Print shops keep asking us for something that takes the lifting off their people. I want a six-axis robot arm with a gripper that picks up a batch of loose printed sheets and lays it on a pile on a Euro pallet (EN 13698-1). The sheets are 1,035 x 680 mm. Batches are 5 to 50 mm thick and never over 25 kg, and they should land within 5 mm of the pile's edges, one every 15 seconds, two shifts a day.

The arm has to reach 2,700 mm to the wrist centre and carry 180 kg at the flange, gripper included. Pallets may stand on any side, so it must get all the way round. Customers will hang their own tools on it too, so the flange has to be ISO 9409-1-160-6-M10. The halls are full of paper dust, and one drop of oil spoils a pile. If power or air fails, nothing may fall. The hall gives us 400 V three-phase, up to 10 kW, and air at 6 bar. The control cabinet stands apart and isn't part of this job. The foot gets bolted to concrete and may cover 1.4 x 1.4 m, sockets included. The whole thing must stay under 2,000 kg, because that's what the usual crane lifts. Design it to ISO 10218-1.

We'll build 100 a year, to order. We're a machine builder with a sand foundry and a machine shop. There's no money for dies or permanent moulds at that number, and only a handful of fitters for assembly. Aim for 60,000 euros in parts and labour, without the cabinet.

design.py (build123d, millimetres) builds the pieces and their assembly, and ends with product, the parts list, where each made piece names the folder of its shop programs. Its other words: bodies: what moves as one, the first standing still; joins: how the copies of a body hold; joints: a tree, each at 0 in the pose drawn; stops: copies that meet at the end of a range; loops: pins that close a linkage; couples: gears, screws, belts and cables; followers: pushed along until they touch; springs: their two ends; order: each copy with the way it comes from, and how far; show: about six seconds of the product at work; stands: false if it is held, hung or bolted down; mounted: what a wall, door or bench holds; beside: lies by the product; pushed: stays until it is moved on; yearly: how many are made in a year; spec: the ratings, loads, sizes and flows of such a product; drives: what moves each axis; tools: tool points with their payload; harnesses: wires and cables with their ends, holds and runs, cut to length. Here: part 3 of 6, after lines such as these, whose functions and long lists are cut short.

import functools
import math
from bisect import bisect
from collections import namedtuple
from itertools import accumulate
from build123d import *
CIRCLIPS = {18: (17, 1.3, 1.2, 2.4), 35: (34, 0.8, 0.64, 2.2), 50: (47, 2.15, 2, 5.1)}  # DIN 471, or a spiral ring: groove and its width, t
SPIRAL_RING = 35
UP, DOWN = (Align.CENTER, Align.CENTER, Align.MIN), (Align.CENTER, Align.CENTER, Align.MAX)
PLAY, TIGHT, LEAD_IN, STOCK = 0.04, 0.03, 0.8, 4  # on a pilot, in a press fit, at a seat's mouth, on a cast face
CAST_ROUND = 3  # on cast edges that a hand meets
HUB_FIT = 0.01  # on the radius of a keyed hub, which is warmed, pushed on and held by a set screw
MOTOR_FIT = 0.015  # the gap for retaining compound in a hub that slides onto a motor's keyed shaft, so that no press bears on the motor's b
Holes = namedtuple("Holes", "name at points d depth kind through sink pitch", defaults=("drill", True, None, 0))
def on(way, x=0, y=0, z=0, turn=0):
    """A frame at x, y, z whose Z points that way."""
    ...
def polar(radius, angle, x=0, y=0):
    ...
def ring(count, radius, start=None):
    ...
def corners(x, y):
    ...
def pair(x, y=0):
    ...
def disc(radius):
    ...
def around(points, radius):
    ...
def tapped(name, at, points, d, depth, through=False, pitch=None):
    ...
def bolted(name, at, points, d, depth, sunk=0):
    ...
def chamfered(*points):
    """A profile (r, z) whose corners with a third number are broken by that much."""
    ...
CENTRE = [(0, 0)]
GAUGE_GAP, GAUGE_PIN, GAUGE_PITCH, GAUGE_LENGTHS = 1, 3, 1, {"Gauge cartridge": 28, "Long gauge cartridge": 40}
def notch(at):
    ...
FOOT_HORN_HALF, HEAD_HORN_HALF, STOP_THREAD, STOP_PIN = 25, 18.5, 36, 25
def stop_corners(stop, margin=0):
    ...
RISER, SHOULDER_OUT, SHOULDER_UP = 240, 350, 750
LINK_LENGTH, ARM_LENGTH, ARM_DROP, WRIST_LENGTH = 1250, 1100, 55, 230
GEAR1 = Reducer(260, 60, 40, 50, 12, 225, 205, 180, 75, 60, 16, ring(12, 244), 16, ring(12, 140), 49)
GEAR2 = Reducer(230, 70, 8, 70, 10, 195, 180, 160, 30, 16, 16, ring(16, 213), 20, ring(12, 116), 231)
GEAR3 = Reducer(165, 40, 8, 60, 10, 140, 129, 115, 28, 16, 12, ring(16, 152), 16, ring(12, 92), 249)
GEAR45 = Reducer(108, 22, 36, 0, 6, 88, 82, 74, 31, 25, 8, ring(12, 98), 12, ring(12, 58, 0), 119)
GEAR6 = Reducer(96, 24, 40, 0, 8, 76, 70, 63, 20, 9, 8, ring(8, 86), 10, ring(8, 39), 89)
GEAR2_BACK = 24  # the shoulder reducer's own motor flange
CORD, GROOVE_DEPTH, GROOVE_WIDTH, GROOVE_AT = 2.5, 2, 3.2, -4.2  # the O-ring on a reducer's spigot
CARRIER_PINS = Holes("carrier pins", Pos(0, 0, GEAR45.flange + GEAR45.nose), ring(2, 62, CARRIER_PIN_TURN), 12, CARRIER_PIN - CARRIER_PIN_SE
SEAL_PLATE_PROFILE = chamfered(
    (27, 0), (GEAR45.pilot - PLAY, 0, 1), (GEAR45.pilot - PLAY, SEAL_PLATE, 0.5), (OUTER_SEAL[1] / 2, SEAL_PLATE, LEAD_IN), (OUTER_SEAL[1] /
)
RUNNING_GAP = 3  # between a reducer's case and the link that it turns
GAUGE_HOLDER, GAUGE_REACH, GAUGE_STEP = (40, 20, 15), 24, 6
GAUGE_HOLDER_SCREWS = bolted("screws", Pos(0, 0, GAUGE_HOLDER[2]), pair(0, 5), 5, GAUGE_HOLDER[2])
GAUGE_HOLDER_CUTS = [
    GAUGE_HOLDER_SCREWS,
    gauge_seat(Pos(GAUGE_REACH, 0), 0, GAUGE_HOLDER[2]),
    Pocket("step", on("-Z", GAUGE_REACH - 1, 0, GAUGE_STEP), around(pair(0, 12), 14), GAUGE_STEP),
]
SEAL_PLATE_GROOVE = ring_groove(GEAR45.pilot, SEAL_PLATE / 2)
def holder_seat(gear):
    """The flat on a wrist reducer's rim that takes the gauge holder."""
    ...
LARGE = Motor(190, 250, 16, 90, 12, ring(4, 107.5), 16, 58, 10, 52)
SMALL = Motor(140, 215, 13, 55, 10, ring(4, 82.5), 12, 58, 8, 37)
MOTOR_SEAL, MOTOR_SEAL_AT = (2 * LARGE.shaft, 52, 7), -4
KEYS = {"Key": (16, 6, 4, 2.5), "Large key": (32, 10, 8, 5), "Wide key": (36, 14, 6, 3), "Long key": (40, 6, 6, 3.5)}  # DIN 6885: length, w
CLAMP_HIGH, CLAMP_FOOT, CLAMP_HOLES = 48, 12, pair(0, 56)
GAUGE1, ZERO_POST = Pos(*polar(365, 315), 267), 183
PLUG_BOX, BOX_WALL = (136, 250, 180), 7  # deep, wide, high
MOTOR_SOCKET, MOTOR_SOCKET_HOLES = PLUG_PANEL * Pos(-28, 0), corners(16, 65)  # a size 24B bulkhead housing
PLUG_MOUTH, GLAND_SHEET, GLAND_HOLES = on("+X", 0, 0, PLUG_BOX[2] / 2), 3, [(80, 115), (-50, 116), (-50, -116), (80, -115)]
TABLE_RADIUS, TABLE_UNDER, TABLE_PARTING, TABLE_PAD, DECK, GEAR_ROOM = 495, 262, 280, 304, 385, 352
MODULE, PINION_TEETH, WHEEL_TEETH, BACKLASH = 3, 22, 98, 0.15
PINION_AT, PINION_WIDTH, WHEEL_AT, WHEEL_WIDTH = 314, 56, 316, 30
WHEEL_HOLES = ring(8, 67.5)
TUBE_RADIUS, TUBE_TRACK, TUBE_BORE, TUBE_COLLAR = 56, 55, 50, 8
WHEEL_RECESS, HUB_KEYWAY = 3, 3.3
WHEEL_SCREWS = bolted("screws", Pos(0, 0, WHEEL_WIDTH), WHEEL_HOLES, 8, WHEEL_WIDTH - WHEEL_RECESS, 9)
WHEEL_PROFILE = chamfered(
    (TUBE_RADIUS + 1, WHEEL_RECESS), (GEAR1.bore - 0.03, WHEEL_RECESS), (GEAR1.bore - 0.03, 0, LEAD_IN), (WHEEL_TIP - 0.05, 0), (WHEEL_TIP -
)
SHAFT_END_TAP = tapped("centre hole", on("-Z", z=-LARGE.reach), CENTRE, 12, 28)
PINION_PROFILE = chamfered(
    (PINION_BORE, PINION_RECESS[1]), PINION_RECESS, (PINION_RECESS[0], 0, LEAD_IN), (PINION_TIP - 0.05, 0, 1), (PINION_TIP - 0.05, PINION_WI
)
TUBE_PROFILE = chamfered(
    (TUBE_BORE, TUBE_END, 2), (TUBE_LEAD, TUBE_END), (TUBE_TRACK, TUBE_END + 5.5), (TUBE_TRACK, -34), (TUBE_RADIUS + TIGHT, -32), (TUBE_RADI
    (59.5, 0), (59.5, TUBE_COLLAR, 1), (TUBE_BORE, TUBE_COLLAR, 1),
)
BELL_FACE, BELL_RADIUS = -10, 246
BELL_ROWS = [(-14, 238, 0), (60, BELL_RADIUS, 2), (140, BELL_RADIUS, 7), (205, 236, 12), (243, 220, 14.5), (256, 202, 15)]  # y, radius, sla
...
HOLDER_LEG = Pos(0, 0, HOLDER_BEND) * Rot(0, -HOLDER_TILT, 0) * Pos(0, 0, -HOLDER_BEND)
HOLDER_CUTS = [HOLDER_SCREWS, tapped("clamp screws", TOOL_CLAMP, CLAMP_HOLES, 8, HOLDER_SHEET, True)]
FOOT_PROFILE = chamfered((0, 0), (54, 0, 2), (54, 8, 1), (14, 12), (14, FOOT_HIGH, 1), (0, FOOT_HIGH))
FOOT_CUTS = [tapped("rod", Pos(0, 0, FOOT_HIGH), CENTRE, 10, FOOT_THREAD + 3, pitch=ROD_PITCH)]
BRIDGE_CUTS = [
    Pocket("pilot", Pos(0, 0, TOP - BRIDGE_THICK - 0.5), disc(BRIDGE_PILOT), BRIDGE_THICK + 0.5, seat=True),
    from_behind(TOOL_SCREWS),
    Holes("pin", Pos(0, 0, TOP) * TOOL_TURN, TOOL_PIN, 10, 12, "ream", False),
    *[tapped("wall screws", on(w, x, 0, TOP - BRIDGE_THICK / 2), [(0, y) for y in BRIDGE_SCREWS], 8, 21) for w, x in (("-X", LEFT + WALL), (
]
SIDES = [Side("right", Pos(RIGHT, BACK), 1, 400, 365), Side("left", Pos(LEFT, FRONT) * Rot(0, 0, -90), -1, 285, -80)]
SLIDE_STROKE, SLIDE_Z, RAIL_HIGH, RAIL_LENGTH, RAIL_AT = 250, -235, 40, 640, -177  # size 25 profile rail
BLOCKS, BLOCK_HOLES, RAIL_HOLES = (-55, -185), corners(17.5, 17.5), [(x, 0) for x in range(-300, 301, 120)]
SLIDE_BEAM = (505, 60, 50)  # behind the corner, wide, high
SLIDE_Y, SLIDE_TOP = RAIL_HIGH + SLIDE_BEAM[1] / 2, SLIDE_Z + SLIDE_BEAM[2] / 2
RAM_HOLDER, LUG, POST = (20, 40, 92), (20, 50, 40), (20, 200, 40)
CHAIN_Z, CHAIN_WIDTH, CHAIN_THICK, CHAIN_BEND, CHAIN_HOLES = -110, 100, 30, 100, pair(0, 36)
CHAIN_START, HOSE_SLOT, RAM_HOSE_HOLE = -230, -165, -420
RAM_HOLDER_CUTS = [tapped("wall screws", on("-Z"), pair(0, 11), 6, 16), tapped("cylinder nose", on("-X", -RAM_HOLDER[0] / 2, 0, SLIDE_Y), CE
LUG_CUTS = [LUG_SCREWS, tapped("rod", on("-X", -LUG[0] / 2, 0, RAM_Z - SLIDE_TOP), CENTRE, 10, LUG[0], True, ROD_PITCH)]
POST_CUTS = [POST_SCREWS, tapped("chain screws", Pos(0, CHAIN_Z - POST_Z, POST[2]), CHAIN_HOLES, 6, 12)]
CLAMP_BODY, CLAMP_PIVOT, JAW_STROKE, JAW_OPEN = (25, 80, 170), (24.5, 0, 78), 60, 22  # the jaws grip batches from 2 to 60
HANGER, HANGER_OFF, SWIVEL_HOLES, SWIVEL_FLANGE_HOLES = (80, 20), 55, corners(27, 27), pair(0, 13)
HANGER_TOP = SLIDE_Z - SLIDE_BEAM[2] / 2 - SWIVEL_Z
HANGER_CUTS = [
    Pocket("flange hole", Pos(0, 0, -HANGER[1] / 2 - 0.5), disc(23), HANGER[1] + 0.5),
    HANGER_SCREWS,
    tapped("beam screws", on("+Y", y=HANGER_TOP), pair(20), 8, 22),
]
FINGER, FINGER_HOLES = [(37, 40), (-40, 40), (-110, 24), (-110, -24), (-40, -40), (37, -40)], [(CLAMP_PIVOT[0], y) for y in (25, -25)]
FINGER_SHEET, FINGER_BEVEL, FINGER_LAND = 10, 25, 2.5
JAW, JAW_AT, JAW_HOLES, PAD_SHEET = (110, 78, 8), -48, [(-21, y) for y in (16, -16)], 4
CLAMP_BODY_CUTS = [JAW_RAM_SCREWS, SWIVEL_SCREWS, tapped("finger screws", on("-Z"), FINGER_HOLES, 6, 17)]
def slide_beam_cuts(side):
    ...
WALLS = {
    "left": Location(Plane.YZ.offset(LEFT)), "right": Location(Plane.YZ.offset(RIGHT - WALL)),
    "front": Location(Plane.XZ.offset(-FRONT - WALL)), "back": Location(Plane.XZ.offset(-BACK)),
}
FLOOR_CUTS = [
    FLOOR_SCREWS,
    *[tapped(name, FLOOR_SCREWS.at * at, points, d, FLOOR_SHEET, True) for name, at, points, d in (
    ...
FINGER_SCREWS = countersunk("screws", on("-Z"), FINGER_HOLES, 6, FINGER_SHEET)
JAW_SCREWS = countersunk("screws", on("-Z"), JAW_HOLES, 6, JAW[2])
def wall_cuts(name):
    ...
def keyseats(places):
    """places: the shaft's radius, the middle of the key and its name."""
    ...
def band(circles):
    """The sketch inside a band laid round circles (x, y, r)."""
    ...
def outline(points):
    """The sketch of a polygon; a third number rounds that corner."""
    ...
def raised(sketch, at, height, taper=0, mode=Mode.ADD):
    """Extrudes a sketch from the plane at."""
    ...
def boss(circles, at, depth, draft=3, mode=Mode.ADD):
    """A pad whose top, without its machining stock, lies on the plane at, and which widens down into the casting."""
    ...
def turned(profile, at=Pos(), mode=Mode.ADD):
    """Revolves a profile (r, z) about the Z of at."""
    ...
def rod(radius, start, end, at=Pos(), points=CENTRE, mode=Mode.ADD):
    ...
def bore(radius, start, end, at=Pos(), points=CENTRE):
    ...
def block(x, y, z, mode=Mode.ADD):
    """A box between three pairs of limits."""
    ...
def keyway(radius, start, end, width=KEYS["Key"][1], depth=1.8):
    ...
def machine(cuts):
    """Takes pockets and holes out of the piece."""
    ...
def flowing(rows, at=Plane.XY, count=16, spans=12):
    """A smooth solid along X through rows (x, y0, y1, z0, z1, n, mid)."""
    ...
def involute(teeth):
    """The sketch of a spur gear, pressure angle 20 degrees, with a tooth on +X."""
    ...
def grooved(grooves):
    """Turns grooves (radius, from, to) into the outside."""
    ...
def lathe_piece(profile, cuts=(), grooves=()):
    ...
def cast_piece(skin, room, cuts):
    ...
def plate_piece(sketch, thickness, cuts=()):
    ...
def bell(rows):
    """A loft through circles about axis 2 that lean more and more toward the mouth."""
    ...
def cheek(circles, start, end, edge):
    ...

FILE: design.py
@functools.cache
def column_skin():
    neck = [(284, 120, 350, -90, 194), (380, 140, 348, -40, 204), (470, 165, 408, 0, 202), (600, 185, 512, 8, 190)]  # z, rear, front, right, left
    with BuildPart() as skin:
        turned([
            (0, TABLE_UNDER - STOCK), (268, TABLE_UNDER - STOCK), (272, TABLE_PARTING, 6), (TABLE_RADIUS - 18, 274, 5), (TABLE_RADIUS - 16, 260),
            (TABLE_RADIUS - 0.6, 260), (TABLE_RADIUS, TABLE_PARTING), (TABLE_RADIUS - 0.3, 287, 6), (266, 296, 14), (246, DECK - 8, 24), (0, DECK - 6),
        ], Rot(0, 0, 20))
        add(flowing([(*row, 3.5, (row[3] + row[4]) / 2) for row in neck], Plane((0, 0, 0), (0, 0, 1), (0, 1, 0)), 8))
        add(bell(BELL_ROWS))
        add(cheek([(220, 770, 95), (*TAIL, 72), (-150, 322, 36), (100, 322, 36)], 196, 228, 10))
        add(cheek([(-20, 350, 36), (*TAIL, 72), (-290, 312, 30), (-14, 312, 30)], -286, -250, 10))
        raised(band(PLINTH), Pos(0, 0, TABLE_PARTING + 5), PLINTH_TOP - TABLE_PARTING - 5, 2)
        raised(band(PLINTH_POCKET), Pos(0, 0, PLINTH_FLOOR), DECK - PLINTH_FLOOR, mode=Mode.SUBTRACT)
        turned([(0, -285), (52, -285, 14), (56, -200, 30), (44, -170, 30), (44, 220, 30), (61, 255, 30), (59, TAIL_FACE + STOCK), (0, TAIL_FACE + STOCK)], on("-Y", TAIL[0], 0, TAIL[1]))
        raised(band(around([(190, -100), *stop_corners(STOP2, 6)[1:3], (190, 100)], 10)), STOP2.at * Pos(0, 0, -STOP2_RISE - STOP2_PAD), STOP2_PAD + STOCK)
        boss(around(stop_corners(STOP2, 9), 9), STOP2.at, STOP2_RISE, 2)
        boss(around([(240, -60), *stop_corners(STOP1, 6)[1:3], (240, 60)], 10), STOP1.at, 22)
        boss(disc(14), Pos(GAUGE1.position.X, GAUGE1.position.Y, TABLE_PAD - STOCK), 14)
        boss(around(corners(34, 44), 14), Pos(SHOULDER_OUT, 95, SHOULDER_UP + BELL_RADIUS + 6), 22, 25)
        boss(around(corners(76, 76), 22), MOTOR1, 60)
        boss(disc(62), Pos(0, 0, DECK), 10)
        boss(disc(20), OIL_PLUG1, 12)
        for at in LIFTING_EYES[1:]:
            boss(disc(22), at * Pos(0, 0, -STOCK), 38)
        boss(around(corners(28, 28), 10), MAST * Pos(-35, 0), 12)
        for at in (TRUNK_CLAMP, *RING_CLAMPS):
            boss(around(corners(10, 56), 11), at * Pos(0, 0, -STOCK), 18)
        for x, y in BOARD_BOX_FEET:
            boss(disc(16), BOARD_BOX_AT * Pos(x, y, -STOCK), 160, 2)
        raised(band(around(corners(14, 6), 4)), Pos(0, TABLE_RADIUS - 10.2, TABLE_PARTING), BOARD_BOX_AT.position.Z - TABLE_PARTING)
    return skin.part


@functools.cache
def column_rooms():
    """The gear room under the deck; the bell with its neck and cable window; the bore through the tail."""
    with BuildPart() as gears:
        rod(GEAR1.pilot - STOCK, TABLE_UNDER - STOCK, GEAR_ROOM)
        turned([(0, TABLE_PAD), (214, TABLE_PAD, 6), (214, GEAR_ROOM, 6), (0, GEAR_ROOM)], Pos(-25, 0))
        rod(TUBE_RADIUS - STOCK, GEAR_ROOM, DECK + STOCK)
        rod(39, GEAR_ROOM - DECK, STOCK, MOTOR1)
    y, radius, slant = BELL_ROOM[-1]
    with BuildPart() as shoulder:
        add(bell(BELL_ROOM))
        rod(radius - 2, -10, 30, Pos(SHOULDER_OUT, y, SHOULDER_UP) * Rot(0, 0, -slant) * on("+Y"))
        rod(GEAR2.pilot - STOCK, -50, STOCK, SEAT2)
        loft([Pos(0, 0, z) * band(around(points, 22)) for z, *points in NECK_ROOM], ruled=True)
        rod(46, 200, 270, on("-X", SHOULDER_OUT, 85, SHOULDER_UP))
    with BuildPart() as tail:
        rod(PIN_RADIUS - STOCK, -285, TAIL_FACE + STOCK, on("-Y", TAIL[0], 0, TAIL[1], 50))
    return [gears.part, shoulder.part, tail.part]


def make_column():
    return cast_piece(column_skin(), column_rooms(), COLUMN_CUTS)


def board_box_skin():
    long, wide, high = BOARD_BOX
    with BuildPart() as skin:
        raised(band(around(corners(long / 2 - 12, wide / 2 - 12), 12)), on("-Z", z=high + STOCK), high + 2 * STOCK, 1.2)
    return skin.part


def board_box_room():
    long, wide, high = BOARD_BOX
    with BuildPart() as room:
        raised(band(around(corners(long / 2 - 47, wide / 2 - 47), 47 - BOX_WALL)), on("-Z", z=high + STOCK), high + STOCK - BOX_WALL, 1.5)
        fillet(room.faces().sort_by(Axis.Z)[0].edges(), 3)
        for x, y in BOARD_HOLES:
            boss(disc(3.6), BOARD_AT * Pos(x, y), 18, 6, Mode.SUBTRACT)
        for x, y in BOARD_BOX_FEET:
            boss(disc(9), Pos(x, y, CLAMP_FOOT), 6, 3, Mode.SUBTRACT)
    return room.part


def make_resolver_box():
    return cast_piece(board_box_skin(), board_box_room(), BOARD_BOX_CUTS)


# ------------------------------------------------------------------ link arm


def hub(gear, seat, face, edge):
    """A barrel that takes in the front of a reducer, with draft to both sides of the parting."""
    floor, rim, x = seat - gear.nose + RUNNING_GAP - STOCK, gear.rim + 7, face.position.X
    lip = floor - gear.front
    with BuildPart() as barrel:
        turned([
            (0, seat + 8), (60, seat + 8, 4), (62, seat - STOCK), (gear.carrier - 2 * STOCK, seat - STOCK), (gear.carrier - STOCK, floor), (gear.pilot - STOCK, floor),
            (gear.pilot + RUNNING_GAP - STOCK, lip), (rim - 6, lip, 6), (rim, LINK_PARTING), (rim - 4, 400), (0, 400),
        ], Pos(x, 0, 0) * Rot(0, 0, 180 * (x > 0)))
        split(bisect_by=Plane(face).offset(STOCK), keep=Keep.BOTTOM)
        fillet(barrel.faces().filter_by(GeomType.PLANE).sort_by(Axis.Z)[-1].edges(), edge)
    return barrel.part


def horn(x, angle, circles, start, end):
    """A lug that meets the stop buffers. circles: its outline at the parting."""
    at = Pos(x, 0, 0) * Rot(0, 0, angle)
    levels = ((start, 4), (LINK_PARTING, 0), (end, 8))
    loft([at * Pos(0, 0, z) * band([(u, v, r - draft) for u, v, r in circles]) for z, draft in levels], ruled=True)


@functools.cache
def link_skin():
    with BuildPart() as skin:
        add(flowing([(x, -half, half, inner, outer, n, LINK_PARTING) for x, half, inner, outer, n in LINK_ROWS]))
        add(hub(GEAR2, FOOT_SEAT, FOOT_CAP.at, 22))
        add(hub(GEAR3, HEAD_SEAT, HEAD_CAP.at, 14))
        turned([(0, 225), (58, 225, 20), (60, LINK_PARTING), (58, FOOT_FACE + STOCK), (0, FOOT_FACE + STOCK)], Pos(*EYE) * Rot(0, 0, -80))
        for angle in FOOT_HORNS:
            horn(0, angle, [(STOP2.reach - 18 + x, y, 12) for x, y in corners(46, FOOT_HORN_HALF - 12)], 87, 290)
        horn(LINK_LENGTH, HEAD_HORN, [(STOP3.reach + 7, 0, 21), (164, 0, 22)], 165, 274)
    return skin.part


def hub_room(gear, screws, cap):
    """The hollow of a barrel: over the web that the reducer is screwed to, and open under the cap."""
    x, _, floor = screws.at.position
    at, web, gutter = Pos(x, 0, 0) * Rot(0, 0, 180 * (x == 0)), cap.cup - 3, floor - screws.depth + 20
    with BuildPart() as room:
        turned([(0, floor - 8), (62, floor - 8, 4), (62, floor + STOCK), (web, floor + STOCK), (web + 8, gutter, 6), (gear.rim - 16, gutter, 6), (gear.rim - 16, 400), (0, 400)], at)
        split(bisect_by=Plane(cap.at).offset(-20), keep=Keep.BOTTOM)
        rod(cap.cup, floor + 2 * STOCK, 380, at)
    return room.part


@functools.cache
def link_rooms():
    with BuildPart() as room:
        add(flowing([(x, -half, half, inner, outer, n, (inner + outer) / 2) for x, half, inner, outer, n in LINK_ROOM]))
        add(hub_room(GEAR2, FOOT_SCREWS, FOOT_CAP))
        add(hub_room(GEAR3, HEAD_SCREWS, HEAD_CAP))
        turned([(0, 238), (55, 238, 16), (55, FOOT_FACE), (0, FOOT_FACE)], Pos(*EYE) * Rot(0, 0, 100), Mode.SUBTRACT)
    with BuildPart() as pin:
        rod(PIN_RADIUS - STOCK, STOCK - PIN_DEPTH, STOCK, Pos(*EYE, FOOT_FACE))
    return [room.part, pin.part]


def make_link_arm():
    return cast_piece(link_skin(), link_rooms(), LINK_CUTS)


def funnel(*circles):
    """A solid through circles (x, z, radius)."""
    return Solid.make_loft([Pos(x, 0, z) * Wire.make_circle(radius) for x, z, radius in circles], ruled=True)


def cap_skin(cap):
    _, _, r, x, top = cap
    with BuildPart() as skin:
        turned([(0, -STOCK), (r, -STOCK), (r - 0.5, CAP_FLANGE, 2), (0, CAP_FLANGE)])
        add(funnel((0, CAP_FLANGE, r - 20), (x, top - 30, BUSH_RADIUS + 10), (x, top + STOCK, BUSH_RADIUS + 7)))
        for u, v in BUSH_SCREWS.points:
            boss(disc(7), Pos(x + u, v, top), top - CAP_FLANGE, 2)
    return skin.part


def cap_room(cap):
    _, _, r, x, top = cap
    return funnel((0, -STOCK, r - 29), (0, 1, r - 30), (x, top - 38, BUSH_RADIUS - 2), (x, top + STOCK, BUSH_RADIUS - 3))


def make_hub_cap(cap):
    return cast_piece(cap_skin(cap), cap_room(cap), cap_cuts(cap))


# ------------------------------------------------------------------ forearm


@functools.cache
def arm_skin():
    with BuildPart() as skin:
        add(flowing([(x, under, top, -half, half, n, 0) for x, under, top, half, n in ARM_ROWS], Plane.XZ, 20, 26))
        turned([(0, 20), (124, 20), (146, 62, 30), (GEAR3.rim + 2, 82, 14), (GEAR3.rim, BARREL_FACE + STOCK), (0, BARREL_FACE + STOCK)], on("-Y", turn=215))
        boss(around([(140, -62), *stop_corners(STOP3, 6)[1:3], (140, 62)], 10), STOP3.at, 50)
        boss(around(corners(84, 84), 32), on("+Y", y=ARM_SIDE - 2 * STOCK), 70)
        for at in BRACKETS:
            boss(around(BRACKET_HOLES, 17), at, 70)
        boss([(0, 0, 13), (0, CLIP_TAB, 13)], REAR_CLIP, 26)
        boss(around(JUNCTION_HOLES, 17), JUNCTION_SEAT, 30)
        for at, long, deep in ((REAR_PAD, 54, 50), (FRONT_PAD, 66, 130)):  # accessory pads
            levels = ((-76, 2), (0, 0), (76, 2))
            with BuildPart() as pad:
                loft([at * on("-Y", 0, y, STOCK - deep / 2) * band(around(corners(long - 8, deep / 2 - 8), 8 - draft)) for y, draft in levels], ruled=True)
                fillet(pad.faces().filter_by(Plane.XZ).edges(), CAST_ROUND)
        raised(band(around(corners(84, 84), 16)), MOTOR3 * Pos(0, 0, STOCK), 60, -3, Mode.SUBTRACT)
        fillet(skin.faces().filter_by(Plane.XZ).filter_by_position(Axis.Y, ARM_SIDE - STOCK - 1, ARM_SIDE - STOCK + 1).edges(), CAST_ROUND)  # the rim round the motor
    return skin.part

@functools.cache
def arm_room():
    with BuildPart() as room:
        add(flowing([(x, under, top, -half, half, n, 0) for x, under, top, half, n in ARM_ROOM], Plane.XZ))
        rod(GEAR45.pilot - STOCK, -60, STOCK, SEAT4)
        turned([(0, 20), (100, 20), (132, 74), (132, BARREL_FACE - 28, 6), (0, BARREL_FACE - 28)], on("-Y", turn=215))
        for x, z, long, high in ((205, 80, 28, 30), (-218, 105, 22, 72), (-218, -205, 22, 78)):  # under the pads and beside the bulkhead
            raised(band(around(corners(long, high), 14)), on("-Y", x, 54, z), 108)
        raised(band(around(corners(84, 84), 32)), MOTOR3 * Pos(0, 0, -MOTOR3_WALL), 90, mode=Mode.SUBTRACT)
        rod(35, -100, 0, REAR)
        raised(band(around(pair(MOTOR_PITCH), 52)), REAR * Pos(0, 0, ARM_REAR - BULKHEAD + 2), BULKHEAD - ARM_REAR - 2 + STOCK)
    return room.part


def make_forearm():
    return cast_piece(arm_skin(), arm_room(), ARM_CUTS)


# ------------------------------------------------------------------ wrist


@functools.cache
def fork_skin():
    *rows, (tip, half, high, n) = FORK_ROWS
    side = LEG_OUTER + STOCK
    with BuildPart() as skin:
        add(flowing([(x, -w, w, -h, h, full, 0) for x, w, h, full in (*rows, (tip + 5, half, high, n))]))
        raised(outline([(0, side), (-120, side - 3), (-120, 3 - side), (0, -side), (120, 3 - side), (120, side - 3)]), on("+X", -400), 520, mode=Mode.INTERSECT)
        nose = [(tip - 12, -side - 8), (tip - 0.5, 22 - side, 30), (tip - 0.5, side - 22, 30), (tip - 12, side + 8), (200, side + 8), (200, -side - 8)]
        revolve(on("+Y", turn=-90) * Location(Plane.XZ) * outline(nose), Axis.Y, 180, mode=Mode.SUBTRACT)
        boss(disc(14), FORK_PAD, 30)
    return skin.part


@functools.cache
def fork_rooms():
    """The gear room with the belt rooms, and the throat that the swing housing turns in."""
    back = -throat_at(130)
    swept = outline([(-THROAT, 0), (-back, -130), (130, -130), (130, 130), (-back, 130)])
    with BuildPart() as gears:
        add(flowing([(x, -w, w, -h, h, full, 0) for x, w, h, full in FORK_ROOM], count=8))
        raised(swept, on("-Y", -THROAT_WALL, 150), 300, mode=Mode.SUBTRACT)
        bore(30, CROSS + 46, 0, on("+X"))
        for way in LEGS:
            turned([(0, 57), (38, 57), (40, 90), (60, 102), (60, LEG_OUTER), (0, LEG_OUTER)], on(way, CROSS), Mode.SUBTRACT)
            raised(band(CORED_BELT_ROOM), on(way) * Pos(0, 0, BELT_FLOOR + STOCK), LEG_OUTER - BELT_FLOOR + 1)
        rod(FORK_PILOT - STOCK, FORK_REAR - STOCK, FORK_ROOM[1][0], on("+X"))
        rod(CARTRIDGE_RADIUS - STOCK, -LEG_OUTER, LEG_OUTER, on("+Y", CROSS))
    with BuildPart() as throat:
        raised(swept, on("-Y", y=LEG_INNER + 2), 2 * LEG_INNER + 4)
        bore(76, LEG_INNER - STOCK, LEG_INNER + 3, on("-Y"))
        bore(NOSE_CAP[0] + 1, -30, STOCK - 1, NOSE)
    return [gears.part, throat.part]


def make_wrist_fork():
    return cast_piece(fork_skin(), fork_rooms(), FORK_CUTS)


def swing_skin():
    left = SEAT5.position.Y - STOCK
    with BuildPart() as skin:
        turned([(0, left), (SWING_RADIUS - 3, left), (SWING_RADIUS, 0), (SWING_RADIUS - 3, SWING_SIDE + STOCK, 33), (0, SWING_SIDE + STOCK)], on("+Y"))
        turned([(0, 0), (70, 0), (76, 105, 60), (98, 146, 20), (98, SWING_FRONT + STOCK), (0, SWING_FRONT + STOCK)], on("+X", turn=90))
        for tap in WRIST_BUFFERS:
            boss(disc(15), tap.at, 62, 2)
    return skin.part


def swing_room():
    left, front, mouth = SEAT5.position.Y, SWING_FRONT - GEAR6.spigot + 3, GEAR45.pilot - STOCK
    with BuildPart() as room:
        turned([(0, left - STOCK), (mouth, left - STOCK), (mouth, -32), (94, -22, 10), (94, 76, 24), (52, 76), (48, 66), (SWING_CORE, 66), (SWING_CORE, SWING_SIDE + STOCK), (0, SWING_SIDE + STOCK)], on("+Y", turn=180))
        turned([(0, 54), (38, 54, 3), (42, front), (0, front)], on("+X"), Mode.SUBTRACT)
        turned([(0, 0), (26, 0), (26, FLANGE_SEAT + STOCK), (41, FLANGE_SEAT + STOCK), (41, front), (GEAR6.pilot - STOCK, front, 4), (GEAR6.pilot - STOCK, SWING_FRONT + STOCK), (0, SWING_FRONT + STOCK)], on("+X"))
    return room.part


def make_swing_housing():
    return cast_piece(swing_skin(), swing_room(), SWING_CUTS)


# ------------------------------------------------------------------ turned and milled pieces of the arm


def make_centre_gear():
    with BuildPart() as gear:
        raised(involute(WHEEL_TEETH), Pos(), WHEEL_WIDTH)
        turned(WHEEL_PROFILE, mode=Mode.INTERSECT)
        machine([WHEEL_SCREWS])
    return gear.part


def make_pinion():
    with BuildPart() as gear:
        raised(involute(PINION_TEETH), Pos(), PINION_WIDTH)
        turned(PINION_PROFILE, mode=Mode.INTERSECT)
        keyway(LARGE.shaft, 0, PINION_WIDTH, LARGE.key, HUB_KEYWAY)
        machine([SET_SCREWS["Pinion"]])
    return gear.part


def make_cable_tube():
    return lathe_piece(TUBE_PROFILE)


def make_balancer_pin():
    return lathe_piece(PIN_PROFILE, PIN_CUTS)


def make_pin_washer():
    return plate_piece(band(disc(PIN_WASHER[0])), PIN_WASHER[1], [PIN_WASHER_SCREW])


def motor_slide_sketch():
    start, half = MOTOR_PLATE[0] / 2 + SLIDE_GAP, MOTOR_PLATE[1] / 2
    return outline([(start, -half), (SLIDE_END, -half, SLIDE_CORNER), (SLIDE_END, half, SLIDE_CORNER), (start, half)])


def make_motor_slide():
    return plate_piece(motor_slide_sketch(), SLIDE_SHEET, MOTOR_SLIDE_CUTS)


def make_motor_plate():
    return bar_piece(MOTOR_PLATE, MOTOR_PLATE_CUTS)


def make_motor_spacer():
    return lathe_piece(SPACER_PROFILE, SPACER_CUTS)


def shaft_cuts(shaft):
    return keyseats([(shaft.radius, *place) for place in shaft.keys])


def shaft_profile(shaft):
    r, start, end = shaft.radius, shaft.start, shaft.end
    front = [(r, end - SHAFT_TAPER), (r - shaft.lead, end)]
    if shaft is SHAFT6:
        journal, shoulder = BEARING_6003[0] / 2 + 0.005, APEX + NOSE_BEARING - SUPPORT_RING[2]  # k5
        front = [(r, shoulder), (journal, shoulder), (journal, end)]
    return chamfered((shaft.bore, start), (r - shaft.lead, start), (r, start + SHAFT_TAPER), *front, (shaft.bore, end))


def shaft_grooves(shaft):
    """Each circlip's groove: radius, from, to."""
    sizes = [(face + way * CIRCLIPS[d][2], way, *CIRCLIPS[d][:2]) for d, face, way in shaft.rings]
    return [(groove / 2, *sorted((flank, flank - way * width))) for flank, way, groove, width in sizes]


def make_shaft(shaft):
    with BuildPart() as piece:
        turned(shaft_profile(shaft))
        grooved(shaft_grooves(shaft))
        for seat in shaft.seats:
            bore(shaft.bore + NEEDLE_STEP, *seat)
        machine(shaft_cuts(shaft) + [END_TAP] * (shaft is SHAFT6))
    return piece.part


def make_fork_adapter():
    return lathe_piece(ADAPTER_PROFILE, ADAPTER_CUTS, [ADAPTER_GROOVE])


def make_seal_plate():
    return lathe_piece(SEAL_PLATE_PROFILE, grooves=[SEAL_PLATE_GROOVE])


def make_cartridge_shim():
    top = Pos(0, 0, CARTRIDGE_SHIM)
    holes = [Holes("cartridge", top, CENTRE, 2 * CARTRIDGE_RADIUS + 1, CARTRIDGE_SHIM), bolted("screws", top, CARTRIDGE_HOLES, 6, CARTRIDGE_SHIM)]
    return plate_piece(band(disc(CARTRIDGE_FLANGE)), CARTRIDGE_SHIM, holes)


def make_cartridge():
    return lathe_piece(CARTRIDGE_PROFILE, CARTRIDGE_CUTS)


def make_pilot_bush():
    return lathe_piece(PILOT_BUSH_PROFILE, CARTRIDGE_CUTS)


def make_cross_shaft():
    return lathe_piece(CROSS_SHAFT_PROFILE, keyseats(WRIST_KEYS["Cross shaft"]))


def make_input_shaft():
    return lathe_piece(INPUT_SHAFT_PROFILE, keyseats(WRIST_KEYS["Input shaft"]))


def make_stub_shaft():
    return lathe_piece(STUB_SHAFT_PROFILE, keyseats(WRIST_KEYS["Stub shaft"]))


def make_tool_flange():
    return lathe_piece(FLANGE_PROFILE, FLANGE_CUTS)


def make_wrist_dome():
    return lathe_piece(DOME_PROFILE, [WRIST_CAP_SCREWS])


def make_bearing_cap():
    return lathe_piece(NOSE_PROFILE, [NOSE_SCREWS])


def make_gauge_holder():
    return bar_piece(GAUGE_HOLDER, GAUGE_HOLDER_CUTS, GAUGE_REACH / 2)


# ------------------------------------------------------------------ sheet pieces of the arm


def make_belt_cover():
    return plate_piece(band(COVER), COVER_SHEET, [COVER_SCREWS, WRIST_CAP_SCREWS, Holes("pulley window", COVER_SCREWS.at, CENTRE, 130, COVER_SHEET)])


def make_wrist_cap():
    return plate_piece(band(disc(DARK_CAP)), COVER_SHEET, [WRIST_CAP_SCREWS])


def make_bearing_retainer():
    return plate_piece(band(RETAINER_SHAPE), RETAINER_SHEET, [RETAINER_SCREWS, Holes("shaft", RETAINER_SCREWS.at, CENTRE, 72, RETAINER_SHEET)])


def make_resolver_lid():
    return plate_piece(band(around(corners(BOARD_BOX[0] / 2 - 12, BOARD_BOX[1] / 2 - 12), 12)), LID_SHEET, [LID_SCREWS])


def make_resolver_board():
    long, wide, thick = BOARD
    return plate_piece(outline(corners(long / 2, wide / 2)), thick, [Holes("screws", Pos(0, 0, thick), BOARD_HOLES, 3.2, thick)])


def make_cross_bar():
    return plate_piece(outline(CROSS_BAR), CROSS_BAR_SHEET, CROSS_BAR_CUTS)


def bent_up(at, width, height, sheet):
    """A flange that rises along Z from an edge on the Y of at, with the sheet lying toward -X; inner radius 1.2 sheets."""
    inner = BEND * sheet
    profile = [(-3 * sheet, 0), (0, 0, inner + sheet), (0, height), (-sheet, height), (-sheet, sheet, inner), (-3 * sheet, sheet)]
    raised(outline(profile), at * on("-Y", y=width / 2), width)


def make_retractor_bracket():
    up = SHELF - BRACKETS[0].position.Z
    with BuildPart() as bracket:
        block((-BRACKET_WIDTH / 2, BRACKET_WIDTH / 2), (3 * BRACKET_SHEET - up, BRACKET_TOE), (0, BRACKET_SHEET))
        bent_up(Pos(0, -up) * Rot(0, 0, -90), BRACKET_WIDTH, BRACKET_REACH, BRACKET_SHEET)
        machine(BRACKET_CUTS)
    return bracket.part


def make_harness_post():
    long, wide, high = MAST_SIZE
    with BuildPart() as post:
        block((-long, -3 * MAST_SHEET), (-wide / 2, wide / 2), (0, MAST_SHEET))
        bent_up(Pos(), wide, high, MAST_SHEET)
        block((-MAST_SHEET, 0), MAST_HEAD[:2], (high - MAST_HEAD[2], high))
        machine(MAST_CUTS)
    return post.part


def make_junction_plate():
    t, (low, high), (near, step, far) = JUNCTION_SHEET, JUNCTION_FOOT, JUNCTION_SHELF
    with BuildPart() as plate:
        raised(outline(JUNCTION_WEB), Pos(), t)
        bent_up(Pos((low + high) / 2, ARM_SIDE) * Rot(0, 0, -90), high - low, JUNCTION_FLANGES[0], t)
        bent_up(Pos(JUNCTION_TOP, (near + far) / 2), far - near, JUNCTION_FLANGES[0], t)
        block((JUNCTION_TOP - t, JUNCTION_TOP), (step, far), JUNCTION_FLANGES)
        machine(JUNCTION_CUTS)
    return plate.part


# ------------------------------------------------------------------ gripper


def wall_sketch(name):
    ends = (FRONT, BACK) if name in ("left", "right") else (LEFT + WALL, RIGHT - WALL)
    side = {"back": SIDES[0], "left": SIDES[1]}.get(name)
    with BuildSketch() as sketch:
        with Locations((sum(ends) / 2, (TOP + BOTTOM) / 2)):
            Rectangle(ends[1] - ends[0], TOP - BOTTOM)
        if name == "right":
            with Locations(*WINDOWS):
                Circle(WINDOW_RADIUS, mode=Mode.SUBTRACT)
        for x, length in ((HOSE_SLOT, 100), (RAM_HOSE_HOLE, 50)) if side else ():
            middle = (WALLS[name].inverse() * side.frame * Pos(x, 0, CHAIN_Z)).position
            with Locations((middle.X, middle.Y)):
                SlotOverall(length, 36, mode=Mode.SUBTRACT)
    return sketch.sketch


def make_wall(name):
    return plate_piece(wall_sketch(name), WALL, wall_cuts(name))


def floor_sketch():
    with BuildSketch() as sketch:
        add(outline([(RIGHT, BACK), (LEFT, BACK), (LEFT, FRONT), (RIGHT, FRONT)]))
        Circle(FLOOR_WINDOW, mode=Mode.SUBTRACT)
        add(Pos(*FOOT_AT) * band(FLOOR_SLOT), mode=Mode.SUBTRACT)
    return sketch.sketch


def make_box_floor():
    return plate_piece(floor_sketch(), FLOOR_SHEET, FLOOR_CUTS)


def make_bridge():
    with BuildPart() as bridge:
        block((LEFT + WALL, RIGHT - WALL), (-BRIDGE_WIDTH / 2, BRIDGE_WIDTH / 2), (TOP - BRIDGE_THICK, TOP))
        machine(BRIDGE_CUTS)
    return bridge.part


def make_hose_holder():
    half = HOLDER_SIDE[0][1]
    with BuildPart() as holder:
        block((-HOLDER_ROOT, 0), (-half, half), (0, HOLDER_SHEET))
        revolve(holder.faces().sort_by(Axis.X)[-1], Axis((0, 0, HOLDER_BEND), (0, -1, 0)), HOLDER_TILT)
        raised(outline([(x, -y) for x, y in HOLDER_SIDE] + HOLDER_SIDE[::-1]), HOLDER_LEG, HOLDER_SHEET)
        machine(HOLDER_CUTS)
    return holder.part


def make_slide_beam(side):
    tail, wide, high = SLIDE_BEAM
    with BuildPart() as beam:
        with Locations(((side.reach - tail) / 2, side.hand * SLIDE_Y, SLIDE_Z)):
            Box(side.reach + tail, wide, high)
        machine(slide_beam_cuts(side))
    return beam.part


def bar_piece(sizes, cuts, x=0):
    with BuildPart() as piece:
        with Locations((x, 0)):
            Box(*sizes, align=UP)
        machine(cuts)
    return piece.part


def make_cylinder_holder():
    return bar_piece(RAM_HOLDER, RAM_HOLDER_CUTS)


def make_rod_lug():
    return bar_piece(LUG, LUG_CUTS)


def make_chain_post():
    return bar_piece(POST, POST_CUTS)


def make_clamp_body():
    return bar_piece(CLAMP_BODY, CLAMP_BODY_CUTS, CLAMP_PIVOT[0])


def make_hanger():
    wide, thick = HANGER
    with BuildPart() as hanger:
        block((-wide / 2, wide / 2), (-wide / 2, HANGER_TOP), (-thick / 2, thick / 2))
        machine(HANGER_CUTS)
    return hanger.part


def make_finger():
    tip, slope = min(x for x, _ in FINGER), math.tan(math.radians(FINGER_BEVEL))
    with BuildPart() as finger:
        raised(outline(FINGER), Pos(), FINGER_SHEET)
        raised(outline([(tip, FINGER_LAND), (tip + 40, FINGER_LAND + 40 * slope), (tip, 3 * FINGER_SHEET)]), on("-Y", y=50), 100, mode=Mode.SUBTRACT)
        machine([FINGER_SCREWS])
    return finger.part


def jaw_sketch():
    return band([(x + JAW_AT, y, 10) for x, y in corners(JAW[0] / 2 - 10, JAW[1] / 2 - 10)])


def make_jaw():
    return plate_piece(jaw_sketch(), JAW[2], [JAW_SCREWS])


def make_jaw_pad():
    return plate_piece(jaw_sketch(), PAD_SHEET)


def make_hold_down_foot():
    return lathe_piece(FOOT_PROFILE, FOOT_CUTS)


def make_stirrup():
    t, inner, toe, web, high = STIRRUP_SHEET, BEND * STIRRUP_SHEET, -STIRRUP_WIDTH / 2, STIRRUP_WEB, STIRRUP_HIGH
    profile = [(toe, 0), (web, 0, inner + t), (web, high - t, inner), (STIRRUP_REACH, high - t), (STIRRUP_REACH, high), (web - t, high, inner + t), (web - t, t, inner), (toe, t)]
    with BuildPart() as stirrup:
        raised(outline(profile), on("-Y", y=STIRRUP_WIDTH / 2), STIRRUP_WIDTH)
        machine(STIRRUP_CUTS)
    return stirrup.part


# ------------------------------------------------------------------ bought: reducers and motors


def level(gear, share):
    """A height in a reducer, as a share of its case's length."""
    return share * (gear.spigot + gear.flange + gear.front) - gear.spigot


def cranks(gear, start=30):
    return ring(3, (gear.bore + gear.carrier) / 2, start)


def case_screws(gear):
    return bolted("case screws", Pos(0, 0, gear.flange), gear.case_holes, gear.case_screw, gear.flange, gear.case_screw + 1)


def threaded(at, points, d, depth, pitch=None):
    """Tapped holes of a bought part."""
    return tapped("thread", at, points, d, depth, True, pitch)


def carrier_taps(gear):
    return [threaded(Pos(0, 0, level(gear, 1) + gear.nose), gear.out_holes, gear.out_screw, round(1.3 * gear.out_screw + 8))]


GEAR1_INPUT = TABLE_UNDER - WHEEL_AT - WHEEL_RECESS
GEAR1_TAPS = [threaded(on("-Z", z=GEAR1_INPUT), WHEEL_HOLES, 8, 18)]


def rim_ports(gear):
    """Between the case screws: the oil filler and the drain."""
    step = 360 / len(gear.case_holes)
    return [Rot(0, 0, angle) * on("+X", gear.rim, 0, gear.flange / 2) for angle in (180 - step, -step)]


def case_taps(gear):
    motor = [threaded(on("-Z", z=-gear.spigot - GEAR2_BACK), LARGE.holes, LARGE.screw, 22)] if gear is GEAR2 else []
    holder = [] if gear.front else [threaded(holder_seat(gear), GAUGE_HOLDER_SCREWS.points, 5, 12)]
    return motor + holder + [threaded(at, CENTRE, 10, 12, 1) for at in rim_ports(gear)]


def make_reducer_case(gear):
    back, pilot = level(gear, 0) - GEAR2_BACK * (gear is GEAR2), gear.pilot - 2 * PLAY
    front = [(pilot, gear.flange), (pilot, level(gear, 1), 1)] if gear.front else []
    pins = [(gear.race, level(gear, 0.62)), (gear.carrier + 3, level(gear, 0.62)), (gear.carrier + 3, level(gear, 0.31)), (gear.race, level(gear, 0.31))]
    with BuildPart() as case:
        turned(chamfered((gear.race, back), (pilot, back, 1), (pilot, 0), (gear.rim, 0, 0.5), (gear.rim, gear.flange, 0.5), *front, (gear.race, level(gear, 1)), *pins))
        turned([(gear.pilot + r, GROOVE_AT + z) for r, z in corners(GROOVE_DEPTH, GROOVE_WIDTH / 2)], mode=Mode.SUBTRACT)
        if gear is GEAR45:
            turned([(gear.bore, back), (gear.race, back), (gear.race, back + 1.5), (gear.bore, back + 1.5)])
        if gear is GEAR2:
            turned([(22, back + 5), (LARGE.pilot, back + 5), (LARGE.pilot, back), (gear.race, back), (gear.race, level(gear, 0)), (22, level(gear, 0))])
        if not gear.front:
            raised(outline(corners(gear.flange, 20)), holder_seat(gear), 2, mode=Mode.SUBTRACT)
        machine([case_screws(gear), *case_taps(gear), *[notch(at) for own, at in ((GEAR2, NOTCH2), (GEAR3, NOTCH3)) if own is gear]])
    return case.part


def make_o_ring(radius, cord=CORD):
    """By its inside radius."""
    with BuildPart() as seal:
        Torus(radius + cord / 2, cord / 2)
    return seal.part

def make_reducer_carrier(gear):
    web = gear.carrier - gear.bore
    with BuildPart() as carrier:
        rod(gear.carrier - 2 * PLAY, level(gear, 0.15), level(gear, 1) + gear.nose)
        chamfer(carrier.edges().sort_by(Axis.Z)[-1], 1)
        bore(gear.carrier, level(gear, 0.31), level(gear, 0.62))
        rod(web / 4, level(gear, 0.31), level(gear, 0.62), points=cranks(gear, 90))
        bore(gear.bore, level(gear, 0), level(gear, 2))
        bore(web / 8, level(gear, 0), level(gear, 0.66), points=cranks(gear))
        machine(carrier_taps(gear) + [CARRIER_PINS] * (gear is GEAR45))
    return carrier.part


def make_reducer_disc(gear):
    web = gear.carrier - gear.bore
    with BuildPart() as wheel:
        rod(gear.carrier + 2, 0, level(gear, 0.14) - level(gear, 0))  # lobes
        bore(gear.bore + 2, 0, gear.rim)
        bore(web / 4 + 2, 0, gear.rim, points=cranks(gear, 90))
        bore(web / 8, 0, gear.rim, points=cranks(gear))
    return wheel.part


def make_reducer_crank(gear):
    web = gear.carrier - gear.bore
    with BuildPart() as crank:
        rod(web / 8, level(gear, 0.03), level(gear, 0.66))
        rod(web / 2 - 0.5, level(gear, 0.03), level(gear, 0.13))  # spur teeth
    return crank.part


def make_reducer_input(gear):
    start, end = GEAR1_INPUT if gear is GEAR1 else level(gear, 0) + 1, level(gear, 1) - 10
    with BuildPart() as sleeve:
        rod(gear.bore - 0.05, start, end)
        rod(gear.bore + 1.5, level(gear, 0.31) + 0.1, level(gear, 0.62) - 0.1)
        if gear is GEAR1:
            bore(gear.hollow, start, end)
            machine(GEAR1_TAPS)
        elif gear.front:
            bore(gear.hollow + PLAY / 2, start, level(gear, 0.55))
            keyway(gear.hollow, start, level(gear, 0.55), LARGE.key, HUB_KEYWAY)
        else:
            _, width, height, depth = KEYS["Long key" if gear is GEAR6 else "Wide key"]
            bore(gear.hollow, start, end)  # a push fit
            keyway(gear.hollow, start, end, width, height - depth + 0.3)
    return sleeve.part


def make_ring(inside, outside, width):
    """A seal, bush, needle bearing or the like, by its diameters."""
    return lathe_piece(chamfered((inside / 2, 0), (outside / 2, 0, 0.3), (outside / 2, width, 0.3), (inside / 2, width)))


def make_shaft_seal(shaft, seat, width):
    return make_ring(shaft - 0.4, seat + 0.2, width)  # lip and rim as moulded


def make_main_bearing(gear):
    return make_ring(2 * gear.carrier - 3 * PLAY, 2 * gear.race, level(gear, 0.16) - level(gear, 0))


def make_reducer_seal(gear):
    return make_ring(2 * (gear.carrier - (gear.race - gear.carrier) / 8), 2 * gear.race, 8)  # its lip as moulded


def motor_screws(motor):
    return bolted("flange screws", Pos(0, 0, motor.plate), motor.holes, motor.screw, motor.plate)


def motor_ports(motor):
    """Where the power and the signal connector are screwed in."""
    return [threaded(on("+X", motor.side / 2, y, motor.length - back), CENTRE, 22, 8) for y, back in ((-18, 38), (18, 70))]


CONNECTOR_MOUTH = on("+X", 24, 0, 22)


def make_motor_connector():
    """An angled M23 socket that can be turned to any side."""
    with BuildPart() as socket:
        turned(chamfered((0, -6), (11, -6, 1), (11, 0), (14, 0), (14, 4), (11, 4), (11, 22), (0, 22)))
        rod(13, -37, 0, CONNECTOR_MOUTH)
        bore(10, -2, 0, CONNECTOR_MOUTH)
    return socket.part


def make_motor_case(motor):
    half, end, inside = motor.side / 2, motor.length, motor.side / 2 - 12
    with BuildPart() as case:
        raised(band(around(corners(half - 12, half - 12), 12)), Pos(), end - 20)
        bore(0.23 * motor.side, motor.plate, end, points=corners(half, half))
        for z in (motor.plate + 18, 0.62 * end):  # seams of the end shields
            raised(band(disc(motor.side)) - outline(corners(half - 1.5, half - 1.5)), Pos(0, 0, z), 3, mode=Mode.SUBTRACT)
        turned([(0, end - 20), (half - 8, end - 20), (half - 12, end, 6), (0, end)])
        turned(chamfered((0, -4), (motor.pilot - 1.5 * PLAY, -4, 1), (motor.pilot - 1.5 * PLAY, 0), (0, 0)))
        turned([
            (0, -4), (motor.shaft + 2, -4), (motor.shaft + 2, 4), (2 * motor.shaft + 4, 4), (2 * motor.shaft + 4, 22), (inside, 22), (inside, end - 96),
            (2 * motor.shaft + 4, end - 96), (2 * motor.shaft + 4, end - 80), (inside - 8, end - 80), (inside - 8, end - 36), (28, end - 36), (28, end - 8), (0, end - 8),
        ], mode=Mode.SUBTRACT)
        if motor is LARGE:
            bore(MOTOR_SEAL[1] / 2, MOTOR_SEAL_AT, MOTOR_SEAL_AT + MOTOR_SEAL[2])
        machine([motor_screws(motor), *motor_ports(motor)])
    return case.part


def make_motor_rotor(motor):
    end, r = motor.length, motor.shaft
    with BuildPart() as rotor:
        turned(chamfered(
            (0, -motor.reach), (r, -motor.reach, 1), (r, 20.1), (r + 4, 20.1), (r + 4, 36), (motor.rotor, 36), (motor.rotor, end - 110), (r + 4, end - 110),
            (r + 4, end - 96.1), (r, end - 96.1), (r, end - 48), (motor.rotor, end - 48), (motor.rotor, end - 42), (r, end - 42), (r, end - 12), (0, end - 12),
        ))
        raised(band(around(pair(24 - motor.key / 2), motor.key / 2 - 0.01)), on("+X", r - 4, 0, -31), 7)
        machine([SHAFT_END_TAP] * (motor is LARGE))
    return rotor.part


def make_motor_stator(motor):
    return make_ring(2 * motor.rotor + 2, motor.side - 24, motor.length - 130)


def make_motor_bearing(motor):
    return make_ring(2 * motor.shaft + PLAY, 4 * motor.shaft + 8, 16)


def make_motor_brake(motor):
    return make_ring(2 * motor.shaft + 8, motor.side - 40, 30)


def make_motor_resolver(motor):
    return make_ring(2 * motor.shaft + 1, 56, 18)


# ------------------------------------------------------------------ bought: machine elements

HEADS = {3: (5.5, 2.5), 5: (8.5, 4), 6: (10, 5), 8: (13, 6), 10: (16, 8), 12: (18, 10), 16: (24, 14), 20: (30, 17)}  # ISO 4762: head, key


def hexagon(flats):
    return outline(ring(6, flats / math.sqrt(3), 0))


def make_screw(d, length):
    head, key = HEADS[d]
    with BuildPart() as screw:
        turned(chamfered((0, -length), (d / 2, -length, 0.5), (d / 2, 0), (head / 2, 0), (head / 2, d, d / 10), (0, d)))
        raised(hexagon(key), Pos(0, 0, 0.45 * d), d, mode=Mode.SUBTRACT)
    return screw.part


def make_countersunk_screw(d, length):
    with BuildPart() as screw:
        turned(chamfered((0, -length), (d / 2, -length, 0.5), (d / 2, -0.62 * d), (1.12 * d, 0), (0, 0)))
        raised(hexagon(d - 2), on("-Z"), 0.44 * d, mode=Mode.SUBTRACT)
    return screw.part


def make_anchor_bolt():
    with BuildPart() as bolt:
        rod(12, -70, 0)
        raised(hexagon(36), Pos(), 15)
    return bolt.part


def make_nut(thread, flats):
    return plate_piece(hexagon(flats), thread.depth, [thread])


def make_dowel(d, length):
    """A pin or plug. ISO 2338 pins are m6, and grip in their reamed holes; drawn at their nominal size"""
    return lathe_piece(chamfered((0, 0), (d / 2, 0, 1), (d / 2, length, 1), (0, length)))


def make_diamond_pin(d, length, seated):
    """Relieved on both sides along X above its seat, so that it locates along Y only."""
    with BuildPart() as pin:
        turned(chamfered((0, 0), ((d + TIGHT) / 2, 0, 1), ((d + TIGHT) / 2, seated), ((d - PLAY) / 2, seated), ((d - PLAY) / 2, length, 1), (0, length)))
        with BuildSketch(Plane.XY.offset(seated)):
            Circle(d)
            RegularPolygon(0.6 * d, 4, mode=Mode.SUBTRACT)
            with Locations((0.7 * d, 0), (-0.7 * d, 0)):
                Rectangle(0.7 * d, d)
        extrude(amount=length, mode=Mode.SUBTRACT)
    return pin.part


def make_key(name):
    length, width, height, _ = KEYS[name]
    return plate_piece(band(around(pair((length - width) / 2), width / 2)), height)


def make_circlip(d):
    groove, _, thick, wide = CIRCLIPS[d]
    eyes = [(groove / 2 + 0.7 * wide, y) for y in (wide, -wide)]
    with BuildPart() as clip:
        rod(groove / 2 + wide, 0, thick)
        if d != SPIRAL_RING:
            rod(0.85 * wide, 0, thick, points=eyes)
            bore(0.3 * wide, 0, thick, points=eyes)
        bore(groove / 2, 0, thick)
        block((0, d), (-0.3 * wide, 0.3 * wide), (0, thick), Mode.SUBTRACT)
    return clip.part


def make_end_washer():
    return plate_piece(band(disc(END_WASHER[0])), END_WASHER[1], [END_SCREW])


def make_shim(inside, outside, thick):
    return make_ring(inside + 0.1, outside, thick)


def make_bearing_ring(sizes, outer):
    inside, outside, width = sizes
    balls = inside + 0.32 * (outside - inside)
    return make_ring(balls + 0.1, outside + TIGHT / 2, width) if outer else make_ring(inside, balls, width)


def pulley_radius(teeth):
    return teeth * 8 / (2 * math.pi) - 0.686  # HTD 8M


def make_pulley(name, teeth, hub=0):
    """With one flange; the two pulleys of a belt have theirs on opposite sides. One with a hub slides onto a motor's shaft."""
    shaft = HUBS[name][0]
    with BuildPart() as pulley:
        rod(pulley_radius(teeth), 0, PULLEY_WIDTH)
        bore(2.6, 0, PULLEY_WIDTH, points=ring(teeth, pulley_radius(teeth) - 0.8))
        rod(pulley_radius(teeth) + 2.4, PULLEY_WIDTH - 1.5, PULLEY_WIDTH)
        if hub:
            rod(2 * shaft, PULLEY_WIDTH, PULLEY_WIDTH + hub)
        bore(shaft + (MOTOR_FIT if hub else -HUB_FIT), 0, PULLEY_WIDTH + hub)
        keyway(shaft, 0, PULLEY_WIDTH + hub, *((SMALL.key, HUB_KEYWAY) if hub else ()))
        machine([SET_SCREWS[name]])
    return pulley.part


def make_belt(teeth, span, idlers=()):
    def side(out):
        return band(around([(0, 0), (span, 0)], pulley_radius(teeth) + out) + around(idlers, out - BELT_BACK - IDLER_RADIUS))

    with BuildPart() as belt:
        raised(side(BELT_BACK), Pos(0, 0, (PULLEY_WIDTH - BELT_WIDTH) / 2), BELT_WIDTH)
        raised(side(0.02), Pos(), PULLEY_WIDTH, mode=Mode.SUBTRACT)  # teeth
    return belt.part


def make_idler_hub():
    r, top = IDLER_HUB, IDLER_HIGH
    return lathe_piece([(0, 0), (r + 2, 0), (r + 2, 2.9), (r, 2.9), (r, top - 0.9), (r + 2, top - 0.9), (r + 2, top), (0, top)], [IDLER_SCREW])


def make_idler_roller():
    return lathe_piece(chamfered((IDLER_HUB + PLAY, 3), (IDLER_RADIUS, 3, 0.5), (IDLER_RADIUS, IDLER_HIGH - 1, 0.5), (IDLER_HUB + PLAY, IDLER_HIGH - 1)))


def make_mitre_gear(name, teeth, face, back):
    """One of a pair, with the tip of its pitch cone at the origin and a tooth on +X."""
    (shaft, hub, *_), m, pitch = HUBS[name], MITRE_MODULE, MITRE_MODULE * teeth / 2
    toe = 1 - face / (pitch * math.sqrt(2))

    def heel(height):
        return (pitch + height / math.sqrt(2), pitch - height / math.sqrt(2))

    flank = [(-1.25 * m, 0.98 * m), (0, 0.72 * m), (m, 0.26 * m)]  # height over the pitch cone, half thickness
    tooth = [(h, -t) for h, t in flank] + flank[::-1]
    star = [polar(heel(h)[0] / heel(h)[1], 360 * k / teeth + math.degrees(t / heel(h)[0])) for k in range(teeth) for h, t in tooth]
    tip, root = heel(0.95 * m), heel(-1.6 * m)
    with BuildPart() as gear:
        loft([Pos(0, 0, z) * outline([(x * z, y * z) for x, y in star]) for z in (pitch / 2, pitch + 2 * m)], ruled=True)
        turned([(0, root[1] * toe), (root[0] * toe, root[1] * toe), (tip[0] * toe, tip[1] * toe), tip, root, (0, root[1])], Rot(0, 0, 180 / teeth), Mode.INTERSECT)
        rod(hub, root[1], back)
        bore(shaft - HUB_FIT, 0, back)
        keyway(shaft, 0, back)
        machine([SET_SCREWS[name]])
    return gear.part


def make_coupling(name, halves):
    """A rigid sleeve that the motor slides into; each half is a bore's radius, from, to, and its keyway's width and depth."""
    with BuildPart() as sleeve:
        rod(HUBS[name][1], halves[0][1], halves[-1][2])
        for radius, start, end, *key in halves:
            bore(radius, start, end)
            keyway(round(radius), start, end, *key)
        machine([SET_SCREWS[name]])
    return sleeve.part


def make_set_screw(d, length):
    with BuildPart() as screw:
        turned(chamfered((0, -length), (d / 2, -length, 0.6), (d / 2, 0), (0, 0)))
        raised(hexagon(d / 2), Pos(0, 0, -3), 3, mode=Mode.SUBTRACT)
    return screw.part


def make_stud_part(d, thread, radius, height, key=0):
    """A plug, post, socket or sensor: a round body on a threaded stem."""
    with BuildPart() as piece:
        turned(chamfered((0, -thread), (d / 2, -thread, 1), (d / 2, 0), (radius, 0), (radius, height, 1.5), (0, height)))
        if key:
            raised(hexagon(key), on("-Z", z=height), key * 0.8, mode=Mode.SUBTRACT)
    return piece.part


def make_buffer(buffer):
    return make_stud_part(buffer.stud, buffer.thread, buffer.radius, buffer.length)


def make_gauge(length):
    """Its spring holds the pin clear of the notched face."""
    with BuildPart() as cartridge:
        turned(chamfered((0, 0), (2, 0, 1.5), (2, GAUGE_PIN), (5, GAUGE_PIN, 0.6), (5, length, 0.6), (0, length)))
        raised(hexagon(5), on("-Z", z=length), 4, mode=Mode.SUBTRACT)
    return cartridge.part


BALANCER_PORTS = [threaded(on("-X", 335), pair(0, ACCUMULATOR_OFF), 22, 18), threaded(Pos(360, 80, 24), CENTRE, 12, 14)]


def make_balancer_cylinder():
    with BuildPart() as cylinder:
        rod(55, -EYE_WIDTH / 2, EYE_WIDTH / 2)
        turned(chamfered((0, 40), (22, 40), (42, 62), (42, 300), (50, 300, 3), (50, BALANCER_BARREL, 3), (22.3, BALANCER_BARREL), (22.3, BALANCER_BARREL + 10), (0, BALANCER_BARREL + 10)), on("+X"))
        block((335, 380), (-ACCUMULATOR_OFF - 28, ACCUMULATOR_OFF + 28), (-24, 24))
        bore(BALANCER_BORE, 70, 370, on("+X"))
        bore(BALANCER_ROD + PLAY, 370, BALANCER_BARREL + 10, on("+X"))
        bore(PIN_RADIUS, -EYE_WIDTH, EYE_WIDTH)
        machine(BALANCER_PORTS)
    return cylinder.part


def make_balancer_rod():
    with BuildPart() as ram:
        rod(44, -EYE_WIDTH / 2, EYE_WIDTH / 2)
        rod(BALANCER_ROD, 35, 470, on("-X"))
        rod(BALANCER_BORE - PLAY, 470, 510, on("-X"))
        bore(PIN_RADIUS, -EYE_WIDTH, EYE_WIDTH)
    return ram.part


def make_accumulator():
    return lathe_piece([(0, -14), (11, -14), (11, 0), (18, 0), (18, 24), (64, 40, 50), (64, 176, 50), (14, 192), (14, 204), (0, 204)])


def folds(start, end, count, low, high):
    return [((low, high)[k % 2], start + (end - start) * k / (2 * count)) for k in range(2 * count + 1)]


def make_bellows():
    return lathe_piece([(26, 0), *folds(12, 136, 8, 26, 36), (BALANCER_ROD + 0.5, 136), (BALANCER_ROD + 0.5, 133), *folds(12, 133, 8, 22, 31)[::-1], (22, 0)])


# ------------------------------------------------------------------ bought: hose package and sockets

CLAMP_SCREWS = bolted("feet", Pos(0, 0, CLAMP_FOOT), CLAMP_HOLES, 8, CLAMP_FOOT)
RETRACTOR_TAPS = [threaded(on("-Z", x, 0, -RETRACTOR_RING), RETRACTOR_HOLES, 8, 13) for x in RETRACTOR_RINGS]
MOTOR_SOCKET_SCREWS = bolted("screws", Pos(0, 0, 5), MOTOR_SOCKET_HOLES, 5, 5)
JUNCTION_BLOCK_SCREWS = bolted("screws", Pos(0, 0, 6), JUNCTION_BLOCK_HOLES, 6, 6)
JUNCTION_PORTS = [on(way, x, y, 28) for way, x in (("-X", -36), ("+X", 36)) for y in (-12, 12)]  # air and fieldbus, in and out


def make_hose_clamp(hose):
    with BuildPart() as clamp:
        raised(band(around(corners(12, 60), 8)), Pos(), CLAMP_FOOT)
        raised(band([(CLAMP_HIGH, 0, hose / 2 + 11), (8, hose / 2 + 4, 4), (8, -hose / 2 - 4, 4)]), on("+X", -19), 38)
        bore(hose / 2, -21, 21, on("+X", z=CLAMP_HIGH))
        machine([CLAMP_SCREWS])
    return clamp.part


def make_hose_bush(hose):
    spigot, top = BUSH_RADIUS - 0.1, BUSH_LENGTH + BUSH_FLANGE
    return lathe_piece(chamfered((hose / 2, 0.5), (spigot, 0.5, 1), (spigot, BUSH_LENGTH), (BUSH_RIM, BUSH_LENGTH), (BUSH_RIM, top, 1), (hose / 2, top, 4)), [BUSH_SCREWS])


CLIP_SCREW, CLIP_HIGH = bolted("screw", Pos(0, 0, 2), [(0, CLIP_TAB)], 6, 2), 23


def make_cable_clip(bundle):
    with BuildPart() as clip:
        raised(band([(CLIP_HIGH + 0.3, 0, bundle / 2 + 3), (2, 14, 2), (2, -14, 2)]), on("+X", -10), 20)
        block((-7.5, 7.5), (0, CLIP_TAB + 8), (0, 2))
        bore(bundle / 2, -10, 10, on("+X", z=CLIP_HIGH))
        machine([CLIP_SCREW])
    return clip.part


def make_tie_mount():
    with BuildPart() as mount:
        Box(20, 20, 1.5, align=UP)
        Box(10, 8, 5, align=UP)
        block((-2.5, 2.5), (-4, 4), (1.5, 3.5), Mode.SUBTRACT)
    return mount.part


def make_grommet(line, hole):
    return make_ring(line, hole + 0.4, 3 * GLAND_SHEET)


def make_foam_strip():
    return bar_piece((1.5 * SLIDE_GAP, MOTOR_PLATE[1], SLIDE_SHEET - 2), [], 0.75 * SLIDE_GAP)


def make_retractor():
    rear, front = RETRACTOR_RINGS
    with BuildPart() as sleeve:
        turned([(0, rear), *folds(rear, front, 22, 50, 55), (0, front)], on("+X"))
        for x in RETRACTOR_RINGS:
            raised(band([(0, 0, RETRACTOR_RING - 1), (6 - RETRACTOR_RING, 44, 6), (6 - RETRACTOR_RING, -44, 6)]), on("+X", x - 22), 44)
        (start, end), stop = SLEEVE_ROOM, SLEEVE_ROOM[0] + COLLAR + RETRACTOR_STROKE
        turned([
            (0, rear - 22), (52, rear - 22), (SLEEVE_NECK, start - 4), (SLEEVE_NECK, start), (SLEEVE_BORE + 2, start), (SLEEVE_BORE + 2, stop), (SLEEVE_BORE, stop),
            (SLEEVE_BORE, end), (SLEEVE_NECK, end), (SLEEVE_NECK, end + 4), (52, front + 22), (0, front + 22),
        ], on("+X"), Mode.SUBTRACT)
        machine(RETRACTOR_TAPS)
    return sleeve.part


def make_hose_collar():
    return make_ring(TOOL_HOSE, 2 * (SLEEVE_BORE + 2) - 0.3, COLLAR)


def make_retractor_spring():
    return make_ring(74, 82, SLEEVE_ROOM[1] - SLEEVE_ROOM[0] - COLLAR)


def make_motor_socket():
    with BuildPart() as socket:
        raised(band(around(corners(17, 66), 5)), Pos(), 5)
        raised(band(around(corners(17, 54), 4)), Pos(), 28)
        raised(band(around(corners(10, 48), 7)), on("-Z"), 20)
        raised(band(around(corners(14, 51), 4)), Pos(0, 0, 12), 16, mode=Mode.SUBTRACT)
        machine([MOTOR_SOCKET_SCREWS])
    return socket.part


def make_junction_block():
    with BuildPart() as junction:
        raised(band(around(corners(30, 50), 6)), Pos(), 6)
        raised(band(around(corners(30, 28), 6)), Pos(), 50)
        machine([JUNCTION_BLOCK_SCREWS])
    return junction.part


# ------------------------------------------------------------------ bought: gripper

BLOCK_TAPS = [threaded(on("-Z"), BLOCK_HOLES, 6, 10)]
RAIL_SCREWS = bolted("rail screws", on("-Z", z=18), RAIL_HOLES, 6, RAIL_HIGH - 18, 9)
